Visit note: contract packers for wood pellet mills

They run bagging lines inside their customers' mills and build their own machinery. They now want a column palletizer cell for sacks, twelve a year: a slewing, lifting robot with its infeed, one pallet place and a guard fence. Today two men stack by hand. Their own fitters will keep the cells running with ordinary hand tools.

**Sacks.** Mostly 15 kg of pellets, 500 by 375 mm and 114 mm thick once evened out. They arrive bulged and must lie flat on the stack. Other jobs bring widths from 350 to 450 mm and weights up to 50 kg.

**Pallet.** EUR, 1200 by 800 by 144 mm, five sacks to a layer. Most loads have seven layers, but some customers stack to 2.2 m, pallet included. Sacks split when dropped, so they want them let go no more than 200 mm above whatever they land on.

**Rate.** 300 sacks an hour, also on the tall stacks.

**Place.** Dry halls full of wood dust. The fenced cell gets a bay of 5 by 5 m with 4.6 m of clear height, and may weigh 3 t without the load. Their line delivers sacks on rollers 740 mm above the floor.

**Supply.** 400 V three-phase with at most 7 kW for the cell's motors, and air at 6 bar. The control cabinet stands apart and is a separate job.

**Safety.** The fence must keep hands from the machine to ISO 13857, and the robot must stay inside it. If the power fails, nothing may sink or drop. If the controls fail, every axis with an end to its travel must still stop there without damage.

## Design

**What the sack asks of the robot**

A 300-per-hour rate leaves 12 s a sack. On a 2.2 m stack, raised 125 mm by its stand, the last sack's underside has to reach about 2.38 m, while the pick is at roller height, so the lift needs at least 1.63 m of travel before I count the low layers. I give it 2100 mm.

With the pallet to one side and the pick conveyor to the other, the farthest sack centres lie 2.17 m from the slew axis. At that radius a 50 kg sack and a gripper of about 37 kg govern everything.

**A folding arm, not a sliding one**

A column can carry a beam that slides in and out, or an arm with an elbow. A sliding beam for 2.17 m needs about 0.5 m more inside its guides. At the nearest sacks, 1.4 m out, its tail would sweep 1.27 m behind the axis, and its long guides would lie open to the dust. An elbow is one sealed joint, so I take that: 1240 mm to the elbow and 1020 mm to the wrist, 2260 mm straight. Slew, elbow and wrist all turn about vertical axes, so only the lift works against gravity.

The elbow's bearing still feels the overhang. 87 kg at 1.02 m and a 50 kg forearm at half that make 1.1 kN m, against the reducer's 1660 N m. Near the elbow the upper arm's two side plates, 6 by 140 mm, would carry this alone at 28 MPa.

**Lifting within 7 kW**

Carriage, arms, gripper and sack come to an estimated 277 kg. Raised unaided at 0.8 m/s they need about 2.6 kW, so a 3 kW motor, and the motors together would pass 7 kW. A counterweight of about 182 kg inside the column leaves 95 kg, or 0.93 kN, and 1.8 kW is enough: 5.7 N m × 47 × 0.85 on a 121.5 mm sprocket radius gives 1.87 kN at 810 mm/s.

A 40 mm screw of 20 mm lead would have to turn at 2430 rpm over some 2.5 m, far beyond its whirling speed near 1000. I use two 16B roller chains in closed loops, with the carriage on the front strands and the weight on the rear ones. Either chain alone holds the 2.7 kN with a factor above 20. The motor's 10 N m brake holds 3.9 kN at the sprockets.

**The column**

The shell is folded from 8 mm plate, 420 by 500 mm. A 15 mm rail wall inside closes it into a box against twist and leaves the front open for the arm. The overhang, about 3.6 kN m, puts 8 MPa into the side plates alone, so stiffness decides: the column's share of droop at the wrist is about 1 mm. Four size 35 blocks, 480 mm apart in height, see about 3.4 kN each with the arm straight, against 49.5 kN. A ribbed band covers the front against dust, all but a 25 mm slot on each side where the arm's cheeks pass, and runs through a sleeve on the carriage.

**Slewing with cables through the middle**

A four-point ring of 720 mm carries the column. A 2 kW servo drives a 2:1 belt and a hollow 121:1 reducer, limited to the reducer's 980 N m at 72 degrees a second. A double disc-pack coupling passes only torque, so ring and reducer don't fight over the centre. All lines to the column rise through the 70 mm bore, and nine of the eleven plug into a shelf behind a hatch. From there an energy chain takes the arm's lines to the carriage.

The base is 580 mm high. The slew servo hangs into it, down to 493 mm above the floor, and the cables turn beneath the bore. That height costs a stand under the pallet, as the check shows.

**Holding a dusty, sagging sack**

Suction leaks on a dusty, creased sack and hangs 50 kg from its skin. Fingers carry it from below. Ten 12 mm bars pass between the pick conveyor's rollers with 18 mm to spare on each side. With 500 N of sack and 196 N from the press plate, a finger loaded at its tip sees 70 N × 160 mm, or 66 MPa.

The weaker jaw cylinder pulls 1680 N on an effective 68.6 mm, giving 115 N m. At rest half the load at the fingertips, with the jaws at their narrowest, asks 348 N × 169 mm = 59 N m. The arms are slotted, so the jaws suit widths from 320 to 500 mm.

**Evening out the sacks**

Three idlers 143 mm above the rollers bring the bulge down, and a driven drum at 112 mm rolls the sack to size. The bed weighs about 70 kg and presses by that weight. It can float up 40 mm over a fuller sack, where a fixed roller would jam or split it.

**Making twelve a year**

Twelve cells don't pay for casting patterns. Nearly everything is laser-cut, folded, sawn or turned steel, welded and painted. Pedestal, column and arms are stress-relieved, and only then milled at their seats, because welding would pull finished seats out of true. Each rail lies on two pads, so that the column can be moved along once on the mill. The two cable and band guides are printed in PA12, since twelve a year don't pay for a mould. Servos, reducers, ring, rails, chains and cylinders are bought.

**Assembly and service**

Base first, then the pedestal with its drive, then the column. The counterweight goes in from the top onto two parking screws, followed by arm, cap and hoist, then the chains. Forearm, wrist and gripper come next, conveyors, pallet stand and fence last. The same screws, moved up, hold the weight whenever the chains go on or come off. Nothing holds the arm then, nor before they first go on, so each cell needs a steel prop for its 227 kg, which isn't in the model yet. It is 300 mm of 40 mm square tube, with a fork for the carriage plate's lower edge and an M16 jack screw that fills the 369 mm up from the column flange. Hatches open the belt, the chain tensioners and the plugs.

**Check against the brief**

- **50 kg:** met at rest at full reach, by the figures above, but missed in a quick stop of the slew. There I estimate 97 N m at a jaw with the weight spread along the fingers, and more if it lies at their tips. That leaves little or nothing at 6 bar, and at 4 bar the jaw has only 77 N m. Each jaw cylinder needs a spring-applied rod lock, sized for that stop with the weight at the tips, which adds a valve and some weight. Its room must be checked on the right cylinder, which has only 60 mm of rod extension and passes 8 mm under the forearm. To be tested. The gripper takes sacks up to 174 mm thick, but the flattener's drum rises to only 152 mm above its rollers, and the thickness of the 50 kg ones has still to be asked.
- **Widths 350 to 450 mm:** met, 320 to 500 mm.
- **300 an hour:** to be tested. On a 2.2 m stack, two lifts of 2.4 s, two slews of 2.7 s and 0.8 s for the jaws make 11 s, with nothing overlapping. The pallet stand's 125 mm, up and down at 810 mm/s, add 0.3 s, and the rod locks' switching comes on top.
- **2.2 m stack:** met. The fingers rise to 2566 mm, and the last sack on the raised pallet needs 2375 mm.
- **Five to a layer:** met for the 375 mm sack, but 500 + 375 mm with a 6 mm gap overhangs the 800 mm pallet by 40 mm on each side. Three 450 mm sacks abreast would take 1350 mm on a 1200 mm pallet, so the packers must say how they stack those.
- **Drop of 200 mm:** met. From a pallet on the floor the first two layers would fall 322 and 208 mm, because the arm stops just above the column flange. So the pallet lies on a 125 mm stand, three tubes under its runners on two flat bars that are bolted to the floor. The first layer then falls 197 mm and the others 164 mm, which the opening fingers need to clear the neighbouring sacks. With only 3 mm to spare on the first layer, the stand must be shimmed to suit the floor. It takes a fork truck to load the stand, as a low pallet truck can't. Whether every mill has one is an open question to the packers.
- **Flat sacks:** to be tested with real bulges.
- **Bay and height:** met, 4.49 by 4.27 m over the fence feet and 4.15 m high.
- **3 t:** met by estimate, 2.6 t.
- **Dust:** to be tested. The reducers and the slewing ring are sealed, but the slots beside the band and the chains' holes in the cap stay open, so the column will need cleaning. No motor or switch here is specified for a dust explosion zone, so the halls' zoning must be known before release.
- **Hand tools:** met for belt, chains and plugs. The gripper's bushes need a press, so each cell comes with a spare gripper end and horn that have theirs fitted.
- **Supply:** met, about 6 kW of motors, and air at 6 bar.
- **740 mm infeed:** met. The rollers stand at 743 mm on levelling feet.
- **Fence:** to be tested. The mesh leaves 19 mm slots, for which ISO 13857 asks 120 mm to the hazard. Gaps over 20 mm ask 850 mm, which conveyor and arm don't leave. So a kick plate closes the 110 mm under each panel to 10 mm. At the corner by the pick conveyor the posts stand 85 mm apart, and a strip welded to one of them leaves 15 mm. Where the slanting panels meet their neighbours, the posts themselves stand 15 to 17 mm apart. The straight arm is longer than the cell allows, so a safety-rated zone in the controls stops it 150 mm inside the mesh. That is to be proven. On tall stacks, reaching over a 2.2 m fence would ask at least 400 mm, and over the far sacks the open jaws come nearer than that. The fence is therefore 2.5 m high, which asks 100 mm. The two openings still need light curtains from the cabinet job.
- **Power failure:** missed at the jaws. All four servos have brakes, and the valves trap the jaws' air. But that air leaks off in time, and then only the rod locks can hold the sack. To be tested with a full sack.
- **End stops:** missed on the wrist and the slew. The wrist has no fixed stop, and past its 360 degrees only the controls save the hose and lead that wind round its neck. It needs a cushioned stop sized for full speed, and the sack pattern must be checked against the turn that is left. The slew brings an estimated 720 J to an 830 J buffer, but its drive, still pushing with 2450 N m over the 32 mm stroke at 446 mm radius, adds 176 J. That makes 896 J, so it needs a larger buffer, and a stop checked for the force. The other axes are to be tested. The lift brings 330 J to a pair of 200 J each, and the elbow 290 J, plus its drive's push, to a polyurethane bumper. What that bumper and its bolt can take must be worked out first.

**What holds up the release**

The model that follows has neither the rod locks, the wrist stop nor the arm's prop yet, and its slew buffers are too small. All four hold up its release.

design.py (build123d, millimetres) builds the pieces and their assembly, and ends with product, the parts list, where each made piece names the folder of its shop programs. Its other words: bodies: what moves as one, the first standing still; joins: how the copies of a body hold; joints: a tree, each at 0 in the pose drawn; stops: copies that meet at the end of a range; loops: pins that close a linkage; couples: gears, screws, belts and cables; followers: pushed along until they touch; cables: drawn only; order: each copy with the way it comes from, and how far; show: about six seconds of the product at work; stands: false if it is held, hung or bolted down; mounted: what a wall, door or bench holds; beside: lies by the product; carries: the load of its use; yearly: how many are made in a year; spec: the ratings, loads, sizes and flows of such a product; drives: what moves each axis; tools: tool points with their payload. Part 1 of 5:

FILE: design.py
"""Column palletizer cell for sacks: a four-axis robot (slew, lift, elbow, wrist) with a finger gripper
two roller conveyors, a sack flattener, a pallet place and a mesh fence. The slew axis is the z axis."""
import math
from collections import defaultdict, namedtuple

from build123d import *


def sin(angle):
    return math.sin(math.radians(angle))


def cos(angle):
    return math.cos(math.radians(angle))


def circle_of(diameter, count, start=0):
    """Points evenly spaced on a bolt circle."""
    return [polar(diameter / 2, start + 360 * k / count) for k in range(count)]


def four(x, y):
    return [(-x, -y), (x, -y), (x, y), (-x, y)]


# ---------------------------------------------------------------- threads
# Screws are class 10.9 and go in with medium thread locker, as do the nuts on the robot
PITCH = {4: 0.7, 5: 0.8, 6: 1, 8: 1.25, 10: 1.5, 12: 1.75, 16: 2, 18: 1, 20: 2.5, 32: 1.5}  # M18 and M32 are fine, for sensors and couplings
CLEAR = {4: 4.5, 5: 5.5, 6: 6.6, 8: 9, 10: 11, 12: 13.5, 16: 17.5, 20: 22}
CAP_HEAD = {4: (7, 3), 5: (8.5, 4), 6: (10, 5), 8: (13, 6), 10: (16, 8), 12: (18, 10)}  # head, key
HEXAGON = {6: (10, 4, 5.2), 8: (13, 5.3, 6.8), 10: (16, 6.4, 8.4), 16: (24, 10, 14.8), 20: (30, 12.5, 18)}  # across flats, bolt head, nut
WASHER = {8: (16, 8.4, 1.6), 10: (20, 10.5, 2), 16: (30, 17, 3), 20: (37, 21, 3)}  # ISO 7089: outside, bore, thickness
THICK_WASHER = (23, 8.4, 4)  # DIN 6340 M8
SUNK_HEAD = 2.24  # ISO 10642 head, in diameters
RUN_OUT = 3  # pitches drilled beyond a blind thread

# ---------------------------------------------------------------- machined seats
# Pedestal, column, upper arm and forearm are welded, sent out for stress relief, and only then milled and drilled at their seats.
SEAT_CUT, LEAD_IN = 2, 0.5  # a seat is sunk so far into its plate, and its chamfered wall is the pilot
PILOT_PLAY, RING_PLAY = 0.04, 0.1  # on the diameter, ISO 286 H7/g6: a pilot only centres, and the screws hold

# ---------------------------------------------------------------- base and pedestal
BASE_TOP = 580
BASE_RAIL_W, BASE_RAIL_H, BASE_RAIL_T, BASE_RAIL_BACK = 60, 120, 8, 355
SKIRT_TOP = BASE_TOP - BASE_RAIL_H
SKIRT_HALF, SKIRT_SLOPE, SKIRT_T = 625, 63.5, 5
OUTRIGGER_T, OUTRIGGER_IN, OUTRIGGER_KNEE, OUTRIGGER_OUT, OUTRIGGER_END = 15, 440, 585, 955, 170
PAD_L, PAD_W, PAD_T, PAD_R, ANCHOR_R = 170, 100, 15, 965, 1005
SOCKET_AT, SOCKET_CUT, SOCKET_SCREWS = (0, 330), (112, 35), four(65, 16)  # size 24B bulkhead housing in the far skirt
SKIRT_CABLE, SKIRT_CABLE_HOLE, SKIRT_EARTHS, TERMINAL_T = (-480, 40), 32, [(-110, 420), (110, 420)], 1.7
FOOT, FOOT_T, FOOT_BORE, FOOT_BOLT_AT, FOOT_BOLT_ROW = 860, 20, 670, 392, (-260, 0, 260)
FOOT_BOLTS = [p for a in (-FOOT_BOLT_AT, FOOT_BOLT_AT) for b in FOOT_BOLT_ROW for p in ((a, b), (b, a))]
DRUM_D, DRUM_T, DRUM_H, DRUM_Z = 720, 10, 355, BASE_TOP + FOOT_T
DRUM_SEAM, DRUM_HATCH_ARC, DRUM_HATCH_H, DRUM_COVER_ARC, DRUM_COVER_Z, DRUM_COVER_H = 45, 44, 170, 54, 15, 190  # way to the slew motor and belt
COVER_T, SHIM_T = 3, 1  # shims are picked to suit the gap as welded
RIB_T, RIB_H, RIB_FOOT, RIB_HEAD = 15, 340, 195, 30
DECK_T, DECK_Z = 25, DRUM_Z + DRUM_H
BULKHEAD_T, BULKHEAD_Z, BULKHEAD_CABLE, BULKHEAD_HOLE = 20, 805, (-110, -300), 22
REDUCER_Z = BULKHEAD_Z + BULKHEAD_T - SEAT_CUT
DECK_CLAMPING_HOLES, BULKHEAD_CLAMPING_HOLES = circle_of(680, 4), circle_of(400, 4, 45)  # studs through them hold the pedestal down under the mill

# ---------------------------------------------------------------- slew
SLEW_RANGE = [-130, 200]  # with both dogs in their last holes; each can be set in by steps of 10 degrees
STOP_ANGLE, STOP_R, STOP_W, STOP_T, STOP_H = 225, 446, 70, 25, 95  # the fixed stop stands on the front rib
STOP_SEAT_W, STOP_SEAT_T, GUSSET_T, GUSSET_H = 64, 20, 15, 150
SLEW_BUFFER_L, SLEW_BUFFER_GAP, DOG_EAR_T, DOG_EAR_H, STUD_L = 69, 2, 25, 96, 18
SLEW_BUFFER_D, SLEW_BUFFER_END, SLEW_STUD, SLEW_STUD_L = 80, 56, 16, 24
DOG_EAR_Y, STOP_OUT = STOP_T / 2 + SLEW_BUFFER_GAP + SLEW_BUFFER_L, STOP_R + STOP_W / 2
SLEW_DOG_T, SLEW_DOG_RADII, SLEW_DOG_ARC = 25, (325, 392), (-14.5, 18)  # angles from where the stop is at the end of the range
RING_Z, RING_H, RING_STEP, RING_BORE, RING_RACE = DECK_Z + DECK_T - SEAT_CUT, 40, 5, 600, 658
RING_PCD, RING_SINK, RING_INNER_D = 692, 11, RING_RACE - 2
RING_INNER_BOLTS, RING_OUTER_BOLTS = circle_of(628, 24), circle_of(RING_PCD, 36, 5)
DOG_HOLES = [polar(RING_PCD / 2, a) for a in range(-130, 140, 10)]  # between the ring's screws
DOG_SCREWS, DOG_KEYS = ([polar(RING_PCD / 2, first + 10 * k) for k in range(3)] for first in (-5, -10))
SLEW_RATIO, SLEW_SPIGOT, SLEW_FLANGE_D, SLEW_FLANGE_T, SLEW_OUT_D, SLEW_OUT_H, SLEW_BORE = 121, 200, 250, 25, 170, 60, 70
SLEW_CASE_BOLTS, SLEW_OUT_BOLTS, SLEW_IN_BOLTS = circle_of(226, 12, 15), circle_of(140, 8, 22.5), circle_of(94, 6)
SLEW_SEAT_D = SLEW_FLANGE_D + 4
COUPLING_D, COUPLING_BORE, COUPLING_FLANGE_T, COUPLING_BOLTS = 230, 165, 20, circle_of(200, 8, 22.5)
BELT_PITCH, BELT_W, BELT_CENTRES, BIG_TEETH, SMALL_TEETH = 8, 30, 229.2, 56, 28  # HTD 800-8M-30
PULLEY_W, PULLEY_Z, SLEW_IN_D = 38, REDUCER_Z - 103, 110
MOTOR_PLATE_T, MOTOR_PLATE_Z, MOTOR_POSTS, MOTOR_POST_D, MOTOR_POST_T = 10, REDUCER_Z - 120, four(50, 90), 25, 6
MOTOR_PLATE_L, BELT_LUG_T, BELT_LUG_W, BELT_LUG_GAP, BELT_LUG_EDGE = 170, 12, 25, 8, 15
BELT_LUG_Y = 75  # beside the motor's way out through the hatch
MOTOR_POST_L = BULKHEAD_Z - MOTOR_PLATE_Z - MOTOR_PLATE_T
BELT_LUG_L = MOTOR_POST_L + MOTOR_PLATE_T / 2 + BELT_LUG_EDGE

Servo = namedtuple("Servo", "flange length pilot pcd screw shaft shaft_l key plugs cables entry")
SERVO_FLANGE_T, PLUG_D, PLUG_H, STRAIGHT, ANGLED = 12, 22, 18, Vector(0, 1, 0), Vector(-1, 0, 0)
SLEW_SERVO = Servo(130, 210, 110, 145, 8, 22, 55, 6, (150,), (12,), STRAIGHT)
HOIST_SERVO = Servo(110, 195, 95, 130, 8, 19, 55, 6, (70, 150), (12, 7), ANGLED)
ELBOW_SERVO = Servo(130, 210, 110, 145, 8, 22, 55, 6, (25,), (12,), STRAIGHT)
WRIST_SERVO = Servo(80, 130, 70, 90, 6, 14, 35, 5, (65,), (10,), STRAIGHT)

# ---------------------------------------------------------------- column
FLANGE_T, FLANGE_Z = 20, RING_Z + RING_H + RING_STEP - SEAT_CUT
COUPLING_H = FLANGE_Z + SEAT_CUT - REDUCER_Z - SLEW_OUT_H
FLANGE_BORE, FLANGE_CLAMPING_HOLES = SLEW_BORE + 30, four(150, 170)
COLUMN_X, COLUMN_Y, COLUMN_T, COLUMN_R, COLUMN_LIP, COLUMN_L = 210, 250, 8, 10, 45, 2780  # half depth, half width
COLUMN_Z = FLANGE_Z + FLANGE_T
COLUMN_TOP, COLUMN_IN = COLUMN_Z + COLUMN_L, COLUMN_Y - COLUMN_T
HATCH_W, HATCH_H, HATCH_Z, HATCH_SCREWS = 300, 700, 410, [(y, z) for y in (-170, 170) for z in (-330, 0, 330)]  # in the back
WALL_X, WALL_T, WALL_DOOR, WALL_LEG, WALL_WINDOWS = -96, 15, (135, 320), 40, (780, 1640, 2300)  # rail wall
RAIL_Y, RAIL_L, RAIL_PITCH, RAIL_W, RAIL_H, RAIL_SEAT = 187, 2760, 80, 34, 29, 17  # size 35 profile rail
RAIL_PAD_W, RAIL_PAD_T, RAIL_PAD_BAR, RAIL_SHOULDER = 45, 8, 12, 8  # flat bar on the wall, milled to a seat with a datum shoulder
RAIL_PAD_HOLES = [RAIL_PITCH * k for k in range(-8, 9)]
RAIL_PAD_L = RAIL_PITCH * len(RAIL_PAD_HOLES)  # two lengths to a rail: the column is longer than the gantry mill's table, and is moved along once
RAIL_PADS, RAIL_ON_PAD = (-RAIL_PAD_L / 2, RAIL_PAD_L / 2), (RAIL_PAD_W - RAIL_W) / 2 - RAIL_SHOULDER
RAIL_HOLES, RAIL_X = [pad + x for pad in RAIL_PADS for x in RAIL_PAD_HOLES], WALL_X - RAIL_PAD_T
BLOCK_W, BLOCK_H, BLOCK_FLANGE, BLOCK_HOLES, BLOCK_ZS = 100, 48, 18, four(31, 41), (1470, 1950)
CAP_T = 20
CAP_TOP = COLUMN_TOP + CAP_T
CAP_BAR_W, CAP_BAR_H, CAP_BAR_L, CAP_SCREW_YS = 20, 40, 360, (-165, -90, 90, 165)
CAP_BAR_X = COLUMN_X - COLUMN_T - CAP_BAR_W / 2
CAP_SCREWS = [(WALL_X + WALL_T / 2, y) for y in CAP_SCREW_YS]
CAP_CABLES, PLUG_HOLE = [(-25, 155), (25, 155)], 32  # a lead goes through with its plug on, and a split grommet follows
BAND_X, BAND_W, BAND_T, BAND_RIB = -186, 360, 3, 20
BAND_BAR_W, BAND_BAR_H, BAND_STRIP_T, BAND_SCREWS = 15, 20, 5, (-150, -50, 50, 150)
BUFFER_D, BUFFER_BODY, BUFFER_STROKE, BUFFER_BUTTON, BUFFER_GAP, BUFFERS = 25, 95, 25, 8, 2, [(-181, -220), (-181, 220)]
BUFFER_H = BUFFER_BODY + BUFFER_STROKE + BUFFER_BUTTON
SHELF_L, SHELF_W, SHELF_T, SHELF_Z, PLUG_L = 105, 230, 8, 1490, 60
Route = namedtuple("Route", "d socket bore shelf")  # its diameter, and its places in the base socket, the slew bore and the shelf
ARM_LINES = [Route(12, (44, 8), (-12, -16), (-50, -80)), Route(10, (44, -8), (-16, -3), (-50, -30)), Route(8, (28, 8), (-15, 8), (-50, 12)),
             Route(6, (28, -8), (-12, 17), (-50, 46)), Route(5, (14, 8), (-6, 23), (-50, 80))]  # elbow, wrist, air, valves, elbow switches
HOIST_LINES = [Route(12, (-28, 8), (12, 15), (-3, 80)), Route(7, (-28, -8), (16, 0), (-3, 30))]
SWITCH_LINES = [Route(5, (0, 8), (6, -22), (-3, -85)), Route(5, (0, -8), (12, -14), (-3, -45))]  # the lift's reference pair, its upper end sensor
SHELF_LINES = ARM_LINES + HOIST_LINES + SWITCH_LINES
POWER_COUPLINGS, SMALL_COUPLINGS = [line.shelf for line in SHELF_LINES if line.d >= 10], [line.shelf for line in SHELF_LINES if line.d < 10]
WALL_EARTHS, CARRIAGE_EARTH = [(0, 1330), (-75, 2400)], (60, 1985)

# ---------------------------------------------------------------- hoist
LIFT_DOWN, LIFT_UP = 340, 1760
CHAIN_PITCH, CHAIN_ROLLER, CHAIN_PLATE, CHAIN_INSIDE, CHAIN_RUN, CHAIN_Y = 25.4, 15.88, 21, 17, 108, 118  # ISO 606 16B-1
TEETH, TOOTH_W = 30, 16
SPROCKET_R = CHAIN_PITCH / 2 / sin(180 / TEETH)
LIFT_PER_DEGREE = TEETH * CHAIN_PITCH / 360
STOOL, STOOL_H = 50, 80
PILLOW_Y, PILLOW_H, PILLOW_BOLT, PILLOW_FOOT = 205, 49.2, 68.5, 18  # UCP208
SHAFT_D, SHAFT_L, SHAFT_Z = 40, 480, CAP_TOP + STOOL_H + SHIM_T + PILLOW_H
KEY_W, KEY_H, KEY_DEPTH, KEY_L, KEY_AT = 12, 8, 5, 45, (-135, -40, 40, 135)  # DIN 6885 A
HOIST_RATIO, GEARBOX_HALF, GEARBOX_OFFSET, GEARBOX_FACE = 47, 72, 104, 192
GEARBOX_FEET = [(x, y) for x in (-60, 90) for y in (-50, 50)]
IDLER_Z, IDLER_HALF, IDLER_LUG_T = SHAFT_Z - CHAIN_RUN * CHAIN_PITCH, 20, 25
IDLER_LUG_Y = CHAIN_Y + IDLER_HALF + WASHER[20][2]
IDLER_LUG_W, IDLER_LUG_TOP, IDLER_SLACK, IDLER_TAKE_UP = 60, 40, 5, 40  # its travel is over a pitch, so a worn chain can lose two links
KEEPER_T, KEEPER_W, KEEPER_OFF, KEEPER_POST_L, KEEPER_POST_T, KEEPER_SCREWS = 5, 45, 26, 40, 12, (-25, 25)
COMB_T, COMB_TEETH, COMB_TIP = 15, 3, 8.5
COMB_L = COMB_TEETH * CHAIN_PITCH + 8
COMB_SCREWS, COMB_TRAVEL, JACK_LUG = (-CHAIN_PITCH / 2, CHAIN_PITCH / 2), 5, (16, 30, 20)  # jack screws share the arm between the chains
CARRIAGE_COMB_Z, WEIGHT_COMB_Z = SHAFT_Z - 84 * CHAIN_PITCH, SHAFT_Z - 23 * CHAIN_PITCH
WEIGHT_X, WEIGHT_OFF, WEIGHT_L, WEIGHT_W = SPROCKET_R, -4, 154, 440  # its centre of gravity hangs under the chains, between the guides
SLAB_T, SLABS, WEIGHT_PLATE_T, WEIGHT_RODS = 75, 5, 15, [(45, -58), (-45, 58)]
WEIGHT_H, TIE_ROD_L = SLABS * SLAB_T + 2 * WEIGHT_PLATE_T, 450
WEIGHT_Z = WEIGHT_COMB_Z - COMB_L / 2 - WEIGHT_H
GUIDE_T, GUIDE_W, GUIDE_L, SHOE_T, SHOE_Y, SHOE_SCREW, SHOE_SLEEVE = 10, 30, 2740, 15, 190, 25, 12
# Two screws in the guides are the weight's bottom rest; moved to the upper holes, they carry it while the chains are off
PARKING_ZS = (WEIGHT_Z - LIFT_UP - 90, WEIGHT_Z - SHOE_T - CAP_HEAD[12][0] / 2)

# ---------------------------------------------------------------- carriage and arms
BACK_X, BACK_T, BACK_W, BACK_Z, BACK_H = RAIL_X - BLOCK_H + SEAT_CUT, 15, 474, 1410, 610
BLOCK_SEAT_L, BLOCK_SEAT_R = 130, 10  # one in each corner of the carriage plate
BLOCK_SEAT_W = (BACK_W + BLOCK_W) / 2 - RAIL_Y  # a block's datum side lies against the seat's wall, which sets it to the rails' gauge
BACK_CLAMPING_HOLES = four(110, 60)  # for milling
WEIGHT_COMB_BACK = BACK_X + 2 * SPROCKET_R
ROOT_X, ROOT_T, ROOT_W, ROOT_Z, ROOT_H, APRON_W, APRON_H = -230, 20, 404, 1265, 520, 370, 147
CHEEK_T, CHEEK_H, CHEEK_L = 15, 65, BACK_X - BACK_T - ROOT_X - ROOT_T
BACK_RIB_H, BACK_RIB_W = 30, (BACK_W - ROOT_W) / 2  # the ribs lead the arm's moment to the blocks, and their ends strike the buffers
BACK_RIB_ZS = (COLUMN_Z + BUFFER_H + BUFFER_GAP + LIFT_DOWN, COLUMN_TOP - BUFFER_H - BUFFER_GAP - LIFT_UP)
END_ZONE, END_SENSOR_GAP, END_SENSOR_TAIL = 60, 4, 15  # the carriage plate covers a sensor from so far before each end of the lift
END_SENSOR_ZS = (BACK_Z - LIFT_DOWN + END_ZONE, BACK_Z + BACK_H + LIFT_UP - END_ZONE)
BAND_GUIDE_Z, BAND_GUIDE_H, BAND_GUIDE_T, BAND_PLAY = 1508, 336, 3, 2
BAND_GUIDE_SCREWS, BAND_GUIDE_GRIP = [(y, 1814 + z) for y, z in four(168, 17)], 8
CAM_T, CAM_H, CAM_L, CAM_Z, CAM_STEP_L = 10, 30, 230, 1600, 120
ELBOW_X, ARM_R, ARM_T, ARM_FLOOR_T, FLARE_R = -1240, 105, 6, 12, 60
ARM_Z, ARM_NOSE_H, ARM_ROOT_H, ARM_BEND_R = 1420, 158, 285, 8
ARM_L = ROOT_X - ELBOW_X
ARM_SIDE_L = ARM_L - FLARE_R - ARM_T
ARM_KINKS = (110, ARM_SIDE_L - 15)
FOREARM_L, FOREARM_ANGLE, FOREARM_Z, FOREARM_H, WRIST_R = 1020, 104, 1250, 135, 85
FOREARM_TAPER = math.degrees(math.asin((ARM_R - WRIST_R) / FOREARM_L))
FOREARM_TOP, FOREARM_WALL_H = FOREARM_Z + FOREARM_H, FOREARM_H - 2 * ARM_T
ELBOW_SWING, WRAP_R, WRAP_WAYS, WRAP_BORES = 135, 89, (-7.5, -0.5, 5, 9.5), (10, 8, 6, 4)  # the cables pass beside the reducer
WRAP_GUIDE_W, WRAP_GUIDE_ARC, WRAP_GUIDE_H, WRAP_GUIDE_T, WRAP_GUIDE_SCREWS = 14, 25, 50, 8, [(126, -12), (126, 12)]
CONDUIT_D, CONDUIT_R, CONDUIT_Z, CONDUIT_CLAMP_X, CONDUIT_BEND_X = 25, 68, 32, 400, 600  # its bend rolls along the forearm as the elbow turns
BUMPER_D, BUMPER_H, BUMPER_X = 110, 65, 234  # either side of the forearm meets it 3 degrees past the range
WRIST_CABLE_X, GRIPPER_CABLE_X, GRIPPER_CABLE_HOLE = FOREARM_L - 112, FOREARM_L - 150, 26
HAND_HOLE_L, HAND_HOLE_W, HAND_HOLE_SCREWS, ARM_HOLE_X, FOREARM_HOLE_X, STUD_OFF = 150, 100, four(88, 52), 400, 280, 115  # under both arms
CAM_RING_D, CAM_RING_BORE, CAM_RING_T = 295, 200, 5
DOG_R, DOG_T, DOG_W, DOG_L, DOG_ANGLES = 122, 8, 20, 76, (241, 280)  # each holds its switch from 14 degrees before an end into the bumper
CAM_RING_SCREWS = [polar(125, a) for a in (-40, 0, 40)]

Reducer = namedtuple("Reducer", "ratio flange spigot bolts height top output taps pilot servo")
ELBOW = Reducer(141, 159, 130, circle_of(147, 12, 15), 90, 164, 118, circle_of(78, 8), 50, ELBOW_SERVO)
WRIST = Reducer(100, 138, 113, circle_of(125, 12, 15), 113, 138, 100, circle_of(55, 8), 26, WRIST_SERVO)
SEAT_H, SEAT_RIM, OUTPUT_DROP, PILOT_H = 20, 5, 28, 4
HUB_D, HUB_BORE, HUB_HOLE, HUB_FLOOR, HUB_H = 125, 100, 40, 20, ARM_Z - OUTPUT_DROP - FOREARM_Z

# ---------------------------------------------------------------- limit switches and cable entries
SWITCH_L, SWITCH_PRESS, SWITCH_STROKE, SWITCH_SET = 140, 4, 7, 2  # length on the cam, travel to there (it trips at 2), full travel, reach of its slots
SWITCH_CASE, SWITCH_H, SWITCH_SCREWS, SWITCH_LEAD, PLUNGER_D = 85, 28, (10, 50), 30, 11
CAM_RAMP = 30
CLAMP_WAYS, CLAMP_BORES, CLAMP_SCREWS, CLAMP_H, CLAMP_LINE, CLAMP_GRIP = (-22, -9, 2, 11, 18), (12, 10, 8, 6, 5), (-34, 34), 22, 13, 17
RISER_CLAMPS, HOIST_CLAMPS = [(0, 2150), (0, 2400)], [(115, z) for z in (2150, 3000, 3620)]
# The energy chain hangs between rail wall and carriage, in a trough that keeps it from the lift chains
LOOP_R, LOOP_W, LOOP_H, LOOP_STRAIGHT, LOOP_FIXED_Z, LOOP_MOVING_Z = 75, 44, 28, 1150, 2430, 1720
LOOP_X, LOOP_Z = (WALL_X + BACK_X) / 2, (LOOP_FIXED_Z + LOOP_MOVING_Z - LOOP_STRAIGHT) / 2
LOOP_WAYS = [(-9, 4), (2, 4), (11, 4), (-9, -7), (2, -7), (11, -7)]  # each line's place in it, across and outward
BRACKET_L, BRACKET_T, BRACKET_SCREWS = 40, 5, [(-24, 10), (-24, 30)]
TROUGH_W, TROUGH_T, TROUGH_L, TROUGH_Y, TROUGH_Z = 45, 3, 2000, LOOP_R + LOOP_H / 2 + 2, 1300
LEAD_HOLE, SOCKET_DEPTH = 14, 6
SLEW_SWITCH_ANGLES = (STOP_ANGLE - 8.5, STOP_ANGLE + 8.5)
SLEW_CAM_ANGLE, SLEW_CAM_L = -3, 150  # on its dog; it holds its switch from 12 degrees before the end until the buffer is solid
SLEW_SWITCH_Z = FLANGE_Z - SWITCH_L
LIFT_SWITCH_Y, LIFT_SWITCH_Z, LIFT_SWITCH_GAP, SWITCH_PLATE_T = -320, 2760, 95, 20
SWITCH_SPACER_W, SWITCH_SPACER_L = 40, 70
LIFT_LEAD_X, LIFT_LEAD_Z, LIFT_LEAD_HOLE = -60, LIFT_SWITCH_Z - LIFT_SWITCH_GAP / 2, 14
ELBOW_SWITCH_ANGLE, ELBOW_SWITCH_X = 235, 35
ELBOW_SWITCH_Z = FOREARM_TOP + CAM_RING_T + DOG_T + SWITCH_L

# ---------------------------------------------------------------- gripper
GRIPPER_ANGLE = 120
GRIP_L, GRIP_W, GRIP_T, GRIP_Z, GRIP_SCREW_YS = 520, 280, 15, 1115, (-115, -40, 40, 115)
NECK_H = FOREARM_Z - OUTPUT_DROP - GRIP_Z - GRIP_T
NECK_D, NECK_BORE, NECK_HOLE, NECK_SCREWS = 110, 74, 20, four(30, 35)
JAW_Y, JAW_Z, JAW_SHAFT_D, JAW_SHAFT_L, JAW_HALF, JAW_ARM_T = 175, 1095, 20, 554, 256, 8
CRANK_T, CRANK_DROP, CRANK_SCREWS = 10, 32, (-18, 18)
JAW_IN, JAW_OUT = 30, 60  # each comb of fingers is set along the slots in its arms, for sacks 320 to 500 wide
JAW_RAIL_H, JAW_RAIL_T, JAW_RAIL_DROPS = 30, 8, (60, 238)
FINGER_D, FINGER_OUT, FINGER_Z, FINGER_H, FINGER_L, FINGER_R = 12, 21, 800, 250, 160, 24
BUSH_D, BUSH_FLANGE_T = 26, 3
LEVER_L, LEVER_T = 73, 15
RAM_STROKE, RAM_L, RAM_W, RAM_ROD_D = 50, 203, 76, 20  # ISO 21287 63 x 50; from eye to eye when drawn in
RAM_FLANGE, RAM_BACK, RAM_PISTON, RAM_FRONT, RAM_PORTS = 21, 32, 45, 131, (40, 123)  # from the rear eye
EYE_D, EYE_W, EYE_L = 42, 21, 64  # ISO 8139 M16 rod eye
PIVOT_D, PIVOT_L, PIVOT_SCREW, SPACER_D, SPACER_L = 16, 22, 10, 30, 30  # the eyes turn on sleeves that their screws clamp
RAM_X, JAW_SWING = GRIP_L / 2 - SPACER_L - PIVOT_L / 2, 40.1
# Both cylinders rise toward the gripper's right: the left one lies over the deck and pushes its jaw shut, the right one stands out on a horn and pulls.
Ram = namedtuple("Ram", "name side lean slant extension out")  # with the jaw shut: the lever's lean, the barrel's slant, extra rod, stroke that is out
LEFT_RAM, RIGHT_RAM = Ram("left", 1, 26, 6, 190, RAM_STROKE), Ram("right", -1, -11, 9, 60, 0)
HORN_W, HORN_ROOT = 44, (-JAW_Y, 15)
SACK_L, SACK_W, SACK_H = 500, 375, 114
SACK_Z = FINGER_Z + FINGER_D / 2
PRESS_T, PRESS_STROKE, PRESS_OUT, PRESS_L, PRESS_FEET, PRESS_SCREWS = 5, 80, 60, 115, four(68, 14), four(20, 12)
PRESS_PLATE, PRESS_PAD_T = (380, 240, 40), 3
PRESS_HOSE_Y = 50  # its hoses run inside the swing of a jaw that is set right in
PRESS_DROP = GRIP_Z - SACK_Z - SACK_H - PRESS_T - PRESS_PAD_T
VALVE_X, VALVE_W, VALVE_L, VALVE_FOOT_T, VALVE_PORT_Z, VALVE_SCREWS = -150, 60, 96, 8, 20, [(0, -55), (0, 55)]

# ---------------------------------------------------------------- conveyors and flattener
Conveyor = namedtuple("Conveyor", "name x y length width top depth leg_in brace_z rollers pitch roller_d")
PICK = Conveyor("Pick", -2140, 1230, 1090, 1010, 760, 415, 105, 140, 10, 108, 60)
INFEED = Conveyor("Infeed", -985, 1240, 2050, 860, 750, 310, 45, 115, 20, 101.6, 76)
SIDE_T, SIDE_R, SIDE_FLANGE, ROLLER_DROP = 4, 5, 60, 45
LEG, LEG_T, LEG_Z, LEG_PLATE_T, BRACE_W, BRACE_T = 80, 4, 45, 20, 40, 3
AXLE_D, ROLLER_END, ROLLER_ROWS, ROLLER_ROOT = 17, 62, (24, 46), 48.6  # twin 08B sprockets of 14 teeth
AXLE_FLATS, TORQUE_ARM_W, TORQUE_ARM_T, TORQUE_ARM_PLAY = 13.5, 36, 8, 0.2  # at the near end of each drum motor
AXLE_FLATS_L = TORQUE_ARM_T + TORQUE_ARM_PLAY
SENSOR_SCREWS, SENSOR_BAR_W, SENSOR_BAR_T = (-20, 20), 40, 8
GANTRY_X, GANTRY_L, GANTRY_POST, GANTRY_T, GANTRY_TOP, ANGLE_W, ANGLE_T = -475, 1040, 60, 5, 1295, 50, 5
FLAT_X, FLAT_L, FLAT_ROLLERS, FLAT_D = -20, 680, (-85, 85, 255), 133
FLAT_DRUM_X, FLAT_DRUM_D, FLAT_DRUM_DROP = -255, 165, 15  # three idlers bring a sack's bulge down, and the drum motor at the outlet rolls it to size
FLAT_AXLE_D, FLAT_AXLE_SCREWS, FLAT_LEAD_HOLE = 40, (-14, 14), 12  # two screws in each end take its torque; the lead leaves between the far ones
FLAT_GAP = SACK_H - 2
FLAT_FLOAT, FLOAT_SLEEVE_D = 40, 22  # the bed presses by its 70 kg, and rides up its sleeves on a fuller sack
FLAT_Z = INFEED.top - ROLLER_DROP + INFEED.roller_d / 2 + FLAT_GAP + FLAT_DRUM_D / 2 + FLAT_DRUM_DROP
JUNCTION_L, JUNCTION_W, JUNCTION_H, JUNCTION_IN, JUNCTION_SCREWS = 50, 45, 32, 12, (-2, 16)  # the drum motor's terminal box, in the far channel's end
FLAT_W, FLAT_H, FLAT_T, HANGER_IN, HANGER_L, HANGER_TOP = 60, 140, 7, 28, 400, 1392
FLAT_SPAN = INFEED.width - 2 * FLAT_W
HANGER_XS = (FLAT_DRUM_X, FLAT_ROLLERS[-1])

# ---------------------------------------------------------------- fence and pallet
POST, POST_T, POST_H, POST_PITCH, POST_FOOT_T, PLUG_T, EAR, EAR_W = 50, 3, 2500, 860, 15, 3, 55, 46
PANEL_TUBE, PANEL_T, PANEL_Z, PANEL_H, PANEL_SCREW_ZS, PANEL_ACCESS = 25, 2, 110, 2385, (350, 2250), 12
RIVET_HOLE, RIVET_HEAD_T, RIVET_DEPTH, RIVET_THREAD = 9, 1.5, 11.2, 6.5  # M6 rivet nut as set
PANEL_W = POST_PITCH - POST - 2 * RIVET_HEAD_T
WIRE_D, MESH_X, MESH_Z = 3, 22, 100  # slots under 20: ISO 13857 asks 120 to the hazard
KICK_T, KICK_Z, KICK_LAP, KICK_STEP_L, KICK_STEP_H = 2, 10, 15, 55, 8  # its ends step over the ears of the post feet
GAP_STRIP_W, GAP_STRIP_T = 70, 3  # leaves 15 of the 85 between the posts at the corner by the pick conveyor
# first post, heading, panels, the side that the mesh is on, and the side of the one ear of a first or last foot that stands in a corner
FENCE_RUNS = [((-2400, 2365), 0, 5, -1, 1, 0), ((-2400, 2230), -90, 4, 1, -1, 0), ((1915, 935), -90, 2, -1, 0, -1),
              ((1960, -845), 212, 2, -1, 1, 1), ((428, -1720), 180, 1, -1, -1, 0)]
PALLET_AT, PALLET_H, LAYERS = (-1495, -960), 144, 7
STAND_L, STAND_W, STAND_H, STAND_T, STAND_PITCH, STAND_TIE_W, STAND_TIE_T = 1200, 80, 125, 4, 350, 80, 5  # a rail under each of the pallet's runners

# ================================================================ modelling aids
X, Y, Z = Vector(1, 0, 0), Vector(0, 1, 0), Vector(0, 0, 1)
ABOVE, BELOW = (Align.CENTER, Align.CENTER, Align.MIN), (Align.CENTER, Align.CENTER, Align.MAX)
CUT = Mode.SUBTRACT


def on(origin, z=Z, x=None):
    """A place by its origin and the ways of its z and x."""
    return Plane(origin, x_dir=x, z_dir=z).location


def at_height(points, z, way=Z):
    return [on((x, y, z), way, X) for x, y in points]


def disc(d, z0, z1, mode=Mode.ADD):
    with Locations((0, 0, z0)):
        Cylinder(d / 2, z1 - z0, align=ABOVE, mode=mode)


def block(w, d, z0, z1, x=0, y=0, mode=Mode.ADD):
    with Locations((x, y, z0)):
        Box(w, d, z1 - z0, align=ABOVE, mode=mode)


def round_holes(d, points):
    with Locations(*points):
        Circle(d / 2, mode=CUT)


def window(w, h, r, *points):
    with Locations(*points):
        RectangleRounded(w, h, r, mode=CUT)


def drilled(d, depth, places):
    """Holes along -z of each place; at a thread's size they are tapped."""
    with Locations(*places):
        Cylinder(d / 2, depth, align=BELOW, mode=CUT)


def tapped_blind(d, depth, places):
    core, full = round(d - PITCH[d], 1), depth + RUN_OUT * PITCH[d]
    drilled(d, depth, places)
    drilled(core, full, places)
    with Locations(*[p * Pos(0, 0, -full) for p in places]):
        Cone(0, core / 2, core / 2 * cos(59) / sin(59), align=BELOW, mode=CUT)


def countersunk(d, depth, places):
    with Locations(*places):
        CounterSinkHole(CLEAR[d] / 2, SUNK_HEAD * d / 2, depth, 90)


def keyed_bore(d, key, z0, z1):
    disc(d, z0, z1, CUT)
    block(d / 2 + key / 3, key, z0, z1, x=d / 4 + key / 6, mode=CUT)


def rims(part, d, *heights):
    """The round edges of that diameter at those heights."""
    return [e for e in part.edges().filter_by(GeomType.CIRCLE) if abs(2 * e.radius - d) < 0.01 and any(abs(e.arc_center.Z - z) < 0.01 for z in heights)]


def sunk_seat(d, face):
    """A round seat milled into the face that looks along z of that place."""
    with Locations(face):
        Cylinder(d / 2, SEAT_CUT, align=BELOW, mode=CUT)
        Cone(d / 2, d / 2 + LEAD_IN, LEAD_IN, align=BELOW, mode=CUT)


def box_tube(w, h, wall, length, hole=0, places=()):
    with BuildPart() as p:
        with BuildSketch():
            RectangleRounded(w, h, 1.5 * wall)
            RectangleRounded(w - 2 * wall, h - 2 * wall, 0.5 * wall, mode=CUT)
        extrude(amount=length)
        if places:
            drilled(hole, wall, places)
    return p.part


def flat_bar(w, h, length, hole=0, heights=()):
    with BuildPart() as p:
        Box(w, h, length)
        if heights:
            drilled(hole, w, [on((w / 2, 0, z), X) for z in heights])
    return p.part


def ramped_cam(rise, width, length, ends=(-1, 1)):
    """Flat bar sawn to a ramp at those ends; the switch's roller runs on the -x face."""
    with BuildPart() as p:
        Box(rise, width, length)
        for end in ends:
            split(bisect_by=Plane((0, 0, end * length / 2 - end * rise / 2 * cos(CAM_RAMP) / sin(CAM_RAMP)), z_dir=(cos(CAM_RAMP), 0, -end * sin(CAM_RAMP))))
    return p.part


def cover_plate(w, h, screws):
    with BuildPart() as p:
        with BuildSketch():
            RectangleRounded(w, h, 15)
            round_holes(CLEAR[6], screws)
        extrude(amount=COVER_T)
    return p.part


def channel_section(w, h, wall):
    with BuildSketch() as s:
        Rectangle(w, h, align=(Align.MIN, Align.CENTER))
        with Locations((wall, 0)):
            Rectangle(w, h - 2 * wall, align=(Align.MIN, Align.CENTER), mode=CUT)
    return s.sketch


def switch_holes(place, wall):
    drilled(5, wall + 1, [place * Pos(x, 0) for x in SWITCH_SCREWS])
    drilled(LEAD_HOLE, wall + 1, [place * Pos(SWITCH_LEAD, 0)])


def rolled_shell(radius, wall, height, angle, switches=()):
    """Plate rolled about z to that outer radius, from +x on."""
    with BuildPart() as p:
        with BuildSketch(Plane.XZ):
            with Locations((radius, 0)):
                Rectangle(wall, height, align=(Align.MAX, Align.MIN))
        revolve(axis=Axis.Z, revolution_arc=angle)
        for place in switches:
            switch_holes(place, wall)
    return p.part


# ================================================================ base and pedestal
def make_outrigger():
    heel = PAD_R - PAD_L / 2
    with BuildPart() as p:
        with BuildSketch():
            Polygon((OUTRIGGER_IN, 0), (heel, 0), (heel, PAD_T), (OUTRIGGER_OUT, PAD_T), (OUTRIGGER_OUT, OUTRIGGER_END),
                    (OUTRIGGER_KNEE, SKIRT_TOP), (OUTRIGGER_IN, SKIRT_TOP), align=None)
        extrude(amount=OUTRIGGER_T)
    return p.part


def make_anchor_pad():
    with BuildPart() as p:
        with BuildSketch():
            RectangleRounded(PAD_L, PAD_W, 10)
            round_holes(CLEAR[20], [(ANCHOR_R - PAD_R, 0)])
        extrude(amount=PAD_T)
    return p.part


def make_base_skirt():
    length = (SKIRT_TOP - SKIRT_T * cos(SKIRT_SLOPE)) / sin(SKIRT_SLOPE)
    low = SKIRT_HALF - OUTRIGGER_T * cos(45)
    high = low - length * cos(SKIRT_SLOPE)
    with BuildPart() as p:
        with BuildSketch():
            Polygon((-low, 0), (low, 0), (high, length), (-high, length), align=None)
        extrude(amount=SKIRT_T)
    return p.part


def make_cable_skirt():
    with BuildPart() as p:
        add(make_base_skirt())
        with BuildSketch():
            with Locations(SOCKET_AT):
                RectangleRounded(*SOCKET_CUT, 3)
        extrude(amount=SKIRT_T, mode=CUT)
        drilled(4, SKIRT_T, [Pos(*SOCKET_AT) * place for place in at_height(SOCKET_SCREWS, SKIRT_T)])
        drilled(6, SKIRT_T, at_height(SKIRT_EARTHS, SKIRT_T))
        drilled(SKIRT_CABLE_HOLE, SKIRT_T, at_height([SKIRT_CABLE], SKIRT_T))
    return p.part


def make_base_rail():
    with BuildPart() as p:
        extrude(channel_section(BASE_RAIL_W, BASE_RAIL_H, BASE_RAIL_T), BASE_RAIL_BACK + BASE_RAIL_W, both=True)
        for end in (-1, 1):
            split(bisect_by=Plane((0, 0, end * BASE_RAIL_BACK), z_dir=(1, 0, -end)))
        drilled(CLEAR[20], BASE_RAIL_T, [on((FOOT_BOLT_AT - BASE_RAIL_BACK, BASE_RAIL_H / 2, z), Y) for z in FOOT_BOLT_ROW])
    return p.part


def make_pedestal_foot():
    with BuildPart() as p:
        with BuildSketch():
            RectangleRounded(FOOT, FOOT, 6)
            Circle(FOOT_BORE / 2, mode=CUT)
            round_holes(CLEAR[20], FOOT_BOLTS)
        extrude(amount=FOOT_T)
    return p.part


DRUM_COVER = Pos(0, 0, DRUM_COVER_Z) * Rot(Z=-DRUM_SEAM - DRUM_COVER_ARC / 2)
DRUM_COVER_SCREWS = [Rot(Z=DRUM_COVER_ARC / 2 + a) * on((DRUM_D / 2 + COVER_T, 0, DRUM_COVER_H / 2 + z), X) for a, z in four(24.5, DRUM_COVER_H / 2 - 30)]
SLEW_SWITCHES = [Rot(Z=a - DRUM_SEAM) * on((DRUM_D / 2, 0, SLEW_SWITCH_Z - DRUM_Z), X, Z) for a in SLEW_SWITCH_ANGLES]


def make_drum():
    with BuildPart() as p:
        add(rolled_shell(DRUM_D / 2, DRUM_T, DRUM_H, 360, SLEW_SWITCHES))
        with BuildSketch(Plane.XZ.rotated((0, 0, -DRUM_SEAM - DRUM_HATCH_ARC / 2))):
            with Locations((DRUM_D / 2, DRUM_COVER_Z + DRUM_COVER_H / 2)):
                Rectangle(3 * DRUM_T, DRUM_HATCH_H)
        revolve(axis=Axis.Z, revolution_arc=DRUM_HATCH_ARC, mode=CUT)
        drilled(6, COVER_T + DRUM_T + 1, [DRUM_COVER * place for place in DRUM_COVER_SCREWS])
    return p.part


def make_drum_cover():
    with BuildPart() as p:
        add(rolled_shell(DRUM_D / 2 + COVER_T, COVER_T, DRUM_COVER_H, DRUM_COVER_ARC))
        drilled(CLEAR[6], COVER_T + 1, DRUM_COVER_SCREWS)
    return p.part


def make_pedestal_rib():
    with BuildPart() as p:
        with BuildSketch():
            Polygon((12, 0), (RIB_FOOT, 0), (RIB_HEAD, RIB_H), (0, RIB_H), (0, 12), align=None)
        extrude(amount=RIB_T)
    return p.part


def make_stop_gusset():
    with BuildPart() as p:
        with BuildSketch():
            Polygon((0, 0), (0, -GUSSET_H), (20, -GUSSET_H), (STOP_OUT - DRUM_D / 2, -20), (STOP_OUT - DRUM_D / 2, 0), align=None)
        extrude(amount=GUSSET_T)
    return p.part


def make_stop_seat():
    """Ties the stop to the drum, and ends short of where a squeezed buffer swells."""
    with BuildPart() as p:
        with BuildSketch():
            RectangleRounded(STOP_OUT - STOP_W, STOP_SEAT_W, 8, align=(Align.MIN, Align.CENTER))
            Circle(DRUM_D / 2, mode=CUT)
        extrude(amount=STOP_SEAT_T)
    return p.part


def make_slew_stop():
    return flat_bar(STOP_W, STOP_T, STOP_H)


def make_deck_ring():
    with BuildPart() as p:
        with BuildSketch():
            Circle(DRUM_D / 2)
            Circle(RING_BORE / 2, mode=CUT)
            round_holes(10, RING_INNER_BOLTS)
            round_holes(CLEAR[8], DECK_CLAMPING_HOLES)
        extrude(amount=DECK_T)
        sunk_seat(RING_INNER_D, Pos(0, 0, DECK_T))
    return p.part


def make_bulkhead():
    with BuildPart() as p:
        with BuildSketch():
            Circle(DRUM_D / 2 - DRUM_T - 0.2)
            Circle(SLEW_SPIGOT / 2, mode=CUT)
            round_holes(10, SLEW_CASE_BOLTS + [(BELT_CENTRES + x, y) for x, y in MOTOR_POSTS])
            round_holes(BULKHEAD_HOLE, [BULKHEAD_CABLE])
            round_holes(CLEAR[8], BULKHEAD_CLAMPING_HOLES)
        extrude(amount=BULKHEAD_T)
        disc(SLEW_SEAT_D, BULKHEAD_T - SEAT_CUT, BULKHEAD_T, CUT)
        chamfer(rims(p, SLEW_SPIGOT, BULKHEAD_T - SEAT_CUT), LEAD_IN)
    return p.part


BELT_SCREW = on((MOTOR_PLATE_L / 2, BELT_LUG_Y, MOTOR_PLATE_T / 2), X)  # draws the motor toward the hatch to tension the belt


def make_motor_plate():
    with BuildPart() as p:
        with BuildSketch():
            RectangleRounded(MOTOR_PLATE_L, 220, 15)
            Circle(SLEW_SERVO.pilot / 2 + 0.25, mode=CUT)
            round_holes(SLEW_SERVO.screw, circle_of(SLEW_SERVO.pcd, 4, 45))
            with Locations(*[(x + 5, y) for x, y in MOTOR_POSTS]):
                SlotCenterToCenter(20, CLEAR[10], mode=CUT)
        extrude(amount=MOTOR_PLATE_T)
        tapped_blind(6, 22, [BELT_SCREW])
    return p.part


def make_belt_lug():
    return flat_bar(BELT_LUG_T, BELT_LUG_W, BELT_LUG_L, CLEAR[6], [BELT_LUG_EDGE - BELT_LUG_L / 2])


def sleeve(d, bore, length):
    with BuildPart() as p:
        disc(d, 0, length)
        disc(bore, 0, length, CUT)
    return p.part


def make_motor_post():
    return sleeve(MOTOR_POST_D, MOTOR_POST_D - 2 * MOTOR_POST_T, MOTOR_POST_L)


# ================================================================ column and hoist
def make_column_flange():
    with BuildPart() as p:
        with BuildSketch():
            Circle(DRUM_D / 2)
            Circle(FLANGE_BORE / 2, mode=CUT)  # wider than the reducer's smooth tube, so that no cable meets its edge
            window(ROOT_T + 10, APRON_W + 10, 5, (ROOT_X + ROOT_T / 2, 0))  # the root plate's apron dips through
            round_holes(CLEAR[10], RING_OUTER_BOLTS)
            round_holes(10, DOG_HOLES)
            round_holes(CLEAR[12], COUPLING_BOLTS)
            round_holes(12, BUFFERS)
            round_holes(CLEAR[8], FLANGE_CLAMPING_HOLES)
        extrude(amount=FLANGE_T)
        add(sleeve(DRUM_D, RING_RACE - RING_PLAY, SEAT_CUT), mode=CUT)  # the outer ring's seat, round its spigot
        chamfer(rims(p, RING_RACE - RING_PLAY, 0), LEAD_IN)
        sunk_seat(COUPLING_D, on((0, 0, 0), -Z))
    return p.part


def make_slew_dog():
    """Carries a cam and a buffer; it drops over three of the ring's screw heads, which key it"""
    (inner, outer), (rear, front), back = SLEW_DOG_RADII, SLEW_DOG_ARC, -DOG_EAR_Y - DOG_EAR_T
    with BuildPart() as p:
        with BuildSketch():
            Polygon((0, 0), polar(outer, rear), (STOP_OUT - STOP_W, back), (STOP_OUT, back), (STOP_OUT, 20 - DOG_EAR_Y), polar(outer, front), align=None)
            Circle(inner, mode=CUT)
            round_holes(CLEAR[10], DOG_SCREWS)
            round_holes(CAP_HEAD[10][0] + 1, DOG_KEYS)
        extrude(amount=SLEW_DOG_T)
    return p.part


def make_dog_ear():
    return flat_bar(DOG_EAR_T, STOP_W, DOG_EAR_H, SLEW_STUD, [0])


def make_slew_cam():
    return ramped_cam(FLANGE_T, CAM_H, SLEW_CAM_L, ends=[1])


def make_column_left():
    """Lip, side and half the back, folded from one plate."""
    with BuildPart() as p:
        with BuildSketch():
            RectangleRounded(2 * COLUMN_X, 2 * COLUMN_Y, COLUMN_R + COLUMN_T)
            RectangleRounded(2 * (COLUMN_X - COLUMN_T), 2 * COLUMN_IN, COLUMN_R, mode=CUT)
            with Locations((-COLUMN_X, 0)):
                Rectangle(4 * COLUMN_T, 2 * (COLUMN_Y - COLUMN_LIP), mode=CUT)
            Rectangle(3 * COLUMN_X, 2 * COLUMN_Y, align=(Align.CENTER, Align.MAX), mode=CUT)
        extrude(amount=COLUMN_L)
        with BuildSketch(Plane.YZ.offset(COLUMN_X)):
            with Locations((0, HATCH_Z)):
                RectangleRounded(HATCH_W, HATCH_H, 40)
        extrude(amount=-COLUMN_T, mode=CUT)
        drilled(6, COLUMN_T, [on((COLUMN_X, y, HATCH_Z + z), X) for y, z in HATCH_SCREWS if y > 0])
        drilled(CLEAR[8], COLUMN_T, [on((COLUMN_X, y, COLUMN_L - CAP_BAR_H / 2), X) for y in CAP_SCREW_YS if y > 0])
    return p.part


def make_column_right():
    with BuildPart() as p:
        add(make_column_left())
        mirror(about=Plane.XZ, mode=Mode.REPLACE)
        drilled(LIFT_LEAD_HOLE, COLUMN_T, [on((LIFT_LEAD_X, -COLUMN_Y, LIFT_LEAD_Z - COLUMN_Z), -Y)])
    return p.part


def make_column_cover():
    return cover_plate(HATCH_W + 70, HATCH_H + 40, HATCH_SCREWS)


def make_rail_wall():
    with BuildPart() as p:
        with BuildSketch():
            Rectangle(2 * COLUMN_IN, COLUMN_L, align=(Align.CENTER, Align.MIN))
            window(WALL_DOOR[0], 2 * WALL_DOOR[1], 20, *[(side * (WALL_LEG + WALL_DOOR[0]) / 2, 0) for side in (-1, 1)])
            window(290, 400, 30, *[(0, z) for z in WALL_WINDOWS])
            round_holes(8, [(y, COLUMN_L / 2 + z) for y in (-RAIL_Y, RAIL_Y) for z in RAIL_HOLES])
            round_holes(5, [(y + a, z - COLUMN_Z) for y, z in RISER_CLAMPS + HOIST_CLAMPS for a in CLAMP_SCREWS])
            round_holes(5, [(-LOOP_R - y, LOOP_FIXED_Z + z - COLUMN_Z) for y, z in BRACKET_SCREWS])
            round_holes(6, [(y, z - COLUMN_Z) for y, z in WALL_EARTHS])
            round_holes(18, [(0, z - COLUMN_Z) for z in END_SENSOR_ZS])
        extrude(amount=WALL_T)
        tapped_blind(8, 20, [on((y, COLUMN_L, WALL_T / 2), Y) for y in CAP_SCREW_YS])
    return p.part


def make_rail_pad():
    """Flat bar along z; the rail lies on the +x face, against the shoulder toward +y"""
    with BuildPart() as p:
        Box(RAIL_PAD_BAR, RAIL_PAD_W, RAIL_PAD_L)
        block(RAIL_PAD_BAR, RAIL_PAD_W, *RAIL_PADS, x=RAIL_PAD_T, y=-RAIL_SHOULDER, mode=CUT)
        drilled(CLEAR[8], RAIL_PAD_BAR, [on((RAIL_PAD_BAR / 2, RAIL_ON_PAD, z), X) for z in RAIL_PAD_HOLES])
    return p.part


def make_trough_side():
    return flat_bar(TROUGH_W, TROUGH_T, TROUGH_L)


def make_plug_shelf():
    with BuildPart() as p:
        with BuildSketch():
            with Locations((WALL_X + WALL_T, 0)):
                RectangleRounded(SHELF_L, SHELF_W, 5, align=(Align.MIN, Align.CENTER))
            round_holes(32, POWER_COUPLINGS)
            round_holes(18, SMALL_COUPLINGS)
        extrude(amount=SHELF_T)
    return p.part


def make_cap_bar():
    return flat_bar(CAP_BAR_W, CAP_BAR_H, CAP_BAR_L, 8, CAP_SCREW_YS)

def make_weight_guide():
    """Bright flat bar; its running faces are masked in painting, and greased."""
    return flat_bar(GUIDE_T, GUIDE_W, GUIDE_L, 12, [z - COLUMN_Z - COLUMN_L / 2 for z in PARKING_ZS])


def make_band_bar():
    """Welded along its back only, so that the band lies flat on its front."""
    return flat_bar(BAND_BAR_W, BAND_BAR_H, BAND_W, 5, BAND_SCREWS)


def make_band_strip():
    return flat_bar(BAND_STRIP_T, BAND_BAR_H, BAND_W, CLEAR[5], BAND_SCREWS)


def make_idler_lug():
    """A jack screw in its top pushes the idler's bolt down the slot."""
    with BuildPart() as p:
        with BuildSketch():
            with Locations((0, IDLER_LUG_TOP)):
                Rectangle(IDLER_LUG_W, IDLER_Z + IDLER_LUG_TOP - COLUMN_Z, align=(Align.CENTER, Align.MAX))
            with Locations((0, (IDLER_SLACK - IDLER_TAKE_UP) / 2)):
                SlotCenterToCenter(IDLER_SLACK + IDLER_TAKE_UP, 20.5, rotation=90, mode=CUT)
        extrude(amount=IDLER_LUG_T)
        drilled(10, IDLER_LUG_TOP, [on((0, IDLER_LUG_TOP, IDLER_LUG_T / 2), Y)])
    return p.part


def make_switch_plate():
    with BuildPart() as p:
        with BuildSketch():
            RectangleRounded(108, LIFT_SWITCH_GAP + SWITCH_SPACER_W, 4, align=(Align.MIN, Align.CENTER))
            round_holes(LEAD_HOLE, [(SWITCH_LEAD, LIFT_SWITCH_GAP / 2)])
        extrude(amount=SWITCH_PLATE_T)
        switch_holes(Pos(0, -LIFT_SWITCH_GAP / 2, SWITCH_PLATE_T), SWITCH_PLATE_T)
    return p.part


def make_switch_spacer():
    """Sets the lower switch out over the cam's second track."""
    with BuildPart() as p:
        Box(CAM_H, SWITCH_SPACER_W, SWITCH_SPACER_L, align=ABOVE)
        switch_holes(on((CAM_H / 2, 0, 0), X, Z), CAM_H)
    return p.part


def make_column_cap():
    with BuildPart() as p:
        with BuildSketch():
            RectangleRounded(2 * COLUMN_X, 2 * COLUMN_Y, COLUMN_R + COLUMN_T)
            window(40, 44, 6, *four(SPROCKET_R, CHAIN_Y))
            round_holes(16, four(PILLOW_BOLT, PILLOW_Y))
            round_holes(CLEAR[12], GEARBOX_FEET)
            round_holes(PLUG_HOLE, CAP_CABLES)
            round_holes(12, BUFFERS)
        extrude(amount=CAP_T)
        countersunk(8, CAP_T, at_height(CAP_SCREWS, CAP_T))
    return p.part


def make_bearing_stool():
    with BuildPart() as p:
        block(STOOL, STOOL, 0, STOOL_H)
        disc(CLEAR[16], 0, STOOL_H, CUT)
    return p.part


def make_stool_shim():
    with BuildPart() as p:
        block(STOOL, STOOL, 0, SHIM_T)
        disc(CLEAR[16], 0, SHIM_T, CUT)
    return p.part


def make_hoist_shaft():
    """Ground to h6, for UCP208 inserts and H7 hubs."""
    with BuildPart() as p:
        Cylinder(SHAFT_D / 2, SHAFT_L)
        chamfer(p.edges().filter_by(GeomType.CIRCLE), 1)
        with BuildSketch(Plane.YZ.offset(SHAFT_D / 2)):
            with Locations(*[(0, z) for z in KEY_AT]):
                SlotOverall(KEY_L, KEY_W, rotation=90)
        extrude(amount=-KEY_DEPTH, mode=CUT)
    return p.part


def make_chain_comb():
    """Its teeth stand between the chain's rollers; x = 0 is the line of the pins"""
    back = -BACK_X - SPROCKET_R
    with BuildPart() as p:
        with BuildSketch():
            with Locations((-back, 0)):
                Rectangle(back + COMB_TIP, COMB_L, align=(Align.MIN, Align.CENTER))
            with Locations(*[(10, (k - (COMB_TEETH - 1) / 2) * CHAIN_PITCH) for k in range(COMB_TEETH)]):
                SlotCenterToCenter(20, CHAIN_ROLLER + 0.5, mode=CUT)
        extrude(amount=COMB_T)
        tapped_blind(8, 15, [on((-back, y, COMB_T / 2), -X) for y in COMB_SCREWS])
    return p.part


def make_jack_lug():
    with BuildPart() as p:
        Box(*JACK_LUG, align=ABOVE)
        disc(8, 0, JACK_LUG[2], CUT)
    return p.part


def make_chain_keeper():
    """Shuts the chain in its comb"""
    with BuildPart() as p:
        with BuildSketch():
            with Locations((KEEPER_W / 2 - 8, 0)):
                RectangleRounded(KEEPER_W, 70, 5)
            round_holes(5, [(0, z) for z in KEEPER_SCREWS])
        extrude(amount=KEEPER_T)
    return p.part


def make_keeper_post():
    return flat_bar(KEEPER_POST_L, KEEPER_POST_T, COMB_L, CLEAR[5], KEEPER_SCREWS)


def weight_outline(slotted):
    """About the line of the chains; the slots pass over the idler sprockets."""
    with BuildSketch() as s:
        with Locations((WEIGHT_OFF, 0)):
            RectangleRounded(WEIGHT_L, WEIGHT_W, 20)
        window(24, 30, 6, (0, -WEIGHT_W / 2), (0, WEIGHT_W / 2))
        if slotted:
            window(WEIGHT_L, 50, 5, *[(24 - WEIGHT_L / 2, y) for y in (-CHAIN_Y, CHAIN_Y)])
        else:
            window(CHAIN_PLATE + 5, 40, 5, (0, -CHAIN_Y), (0, CHAIN_Y))
        round_holes(CLEAR[16], WEIGHT_RODS)
    return s.sketch


def make_weight_slab():
    with BuildPart() as p:
        extrude(weight_outline(slotted=True), SLAB_T)
    return p.part


def make_weight_plate(slotted=True):
    with BuildPart() as p:
        extrude(weight_outline(slotted), WEIGHT_PLATE_T)
        drilled(8, WEIGHT_PLATE_T, at_height(four(SHOE_SCREW, SHOE_Y), WEIGHT_PLATE_T))
    return p.part


def make_weight_hanger():
    with BuildPart() as p:
        add(make_weight_plate(slotted=False))
        disc(16, 0, WEIGHT_PLATE_T, CUT)  # for the crane's eye bolt
    return p.part


def make_weight_shoe():
    with BuildPart() as p:
        with BuildSketch():
            with Locations((0, 14)):
                RectangleRounded(80, 58, 5)
            with Locations((0, COLUMN_IN - GUIDE_W - SHOE_Y - 1)):
                Rectangle(GUIDE_T + 1, GUIDE_W, align=(Align.CENTER, Align.MIN), mode=CUT)
            round_holes(SHOE_SLEEVE, [(-SHOE_SCREW, 0), (SHOE_SCREW, 0)])
        extrude(amount=SHOE_T)
    return p.part


# ================================================================ carriage and arms
def make_carriage_plate():
    with BuildPart() as p:
        with BuildSketch():
            RectangleRounded(BACK_W, BACK_H, 8, align=(Align.CENTER, Align.MIN))
            window(180, 170, 20, (0, 205), (0, 440))
            with Locations(*[(y, CARRIAGE_COMB_Z - BACK_Z) for y in (-CHAIN_Y, CHAIN_Y)]):
                SlotCenterToCenter(CHAIN_PITCH + 2 * COMB_TRAVEL, 11, rotation=90, mode=CUT)
            round_holes(8, [(y + b, z + a - BACK_Z) for y in (-RAIL_Y, RAIL_Y) for z in BLOCK_ZS for a, b in BLOCK_HOLES])
            round_holes(5, [(LOOP_R + y, LOOP_MOVING_Z + z - BACK_Z) for y, z in BRACKET_SCREWS] + [(y, z - BACK_Z) for y, z in BAND_GUIDE_SCREWS])
            round_holes(6, [(CARRIAGE_EARTH[0], CARRIAGE_EARTH[1] - BACK_Z)])
            round_holes(CLEAR[5], [(y, CARRIAGE_COMB_Z - BACK_Z + z) for y in (-CHAIN_Y - KEEPER_OFF, CHAIN_Y + KEEPER_OFF) for z in KEEPER_SCREWS])
            round_holes(CLEAR[8], [(y, BACK_H / 2 + z) for y, z in BACK_CLAMPING_HOLES])
        extrude(amount=BACK_T)
        with BuildSketch(Plane((0, BACK_H / 2, BACK_T))):
            with Locations(*four(BACK_W / 2, BACK_H / 2)):
                RectangleRounded(2 * BLOCK_SEAT_W, 2 * BLOCK_SEAT_L, BLOCK_SEAT_R)
        extrude(amount=-SEAT_CUT, mode=CUT)
    return p.part


def make_carriage_rib():
    return flat_bar(BACK_RIB_H, BACK_RIB_W, BACK_RIB_ZS[1] - BACK_RIB_ZS[0])
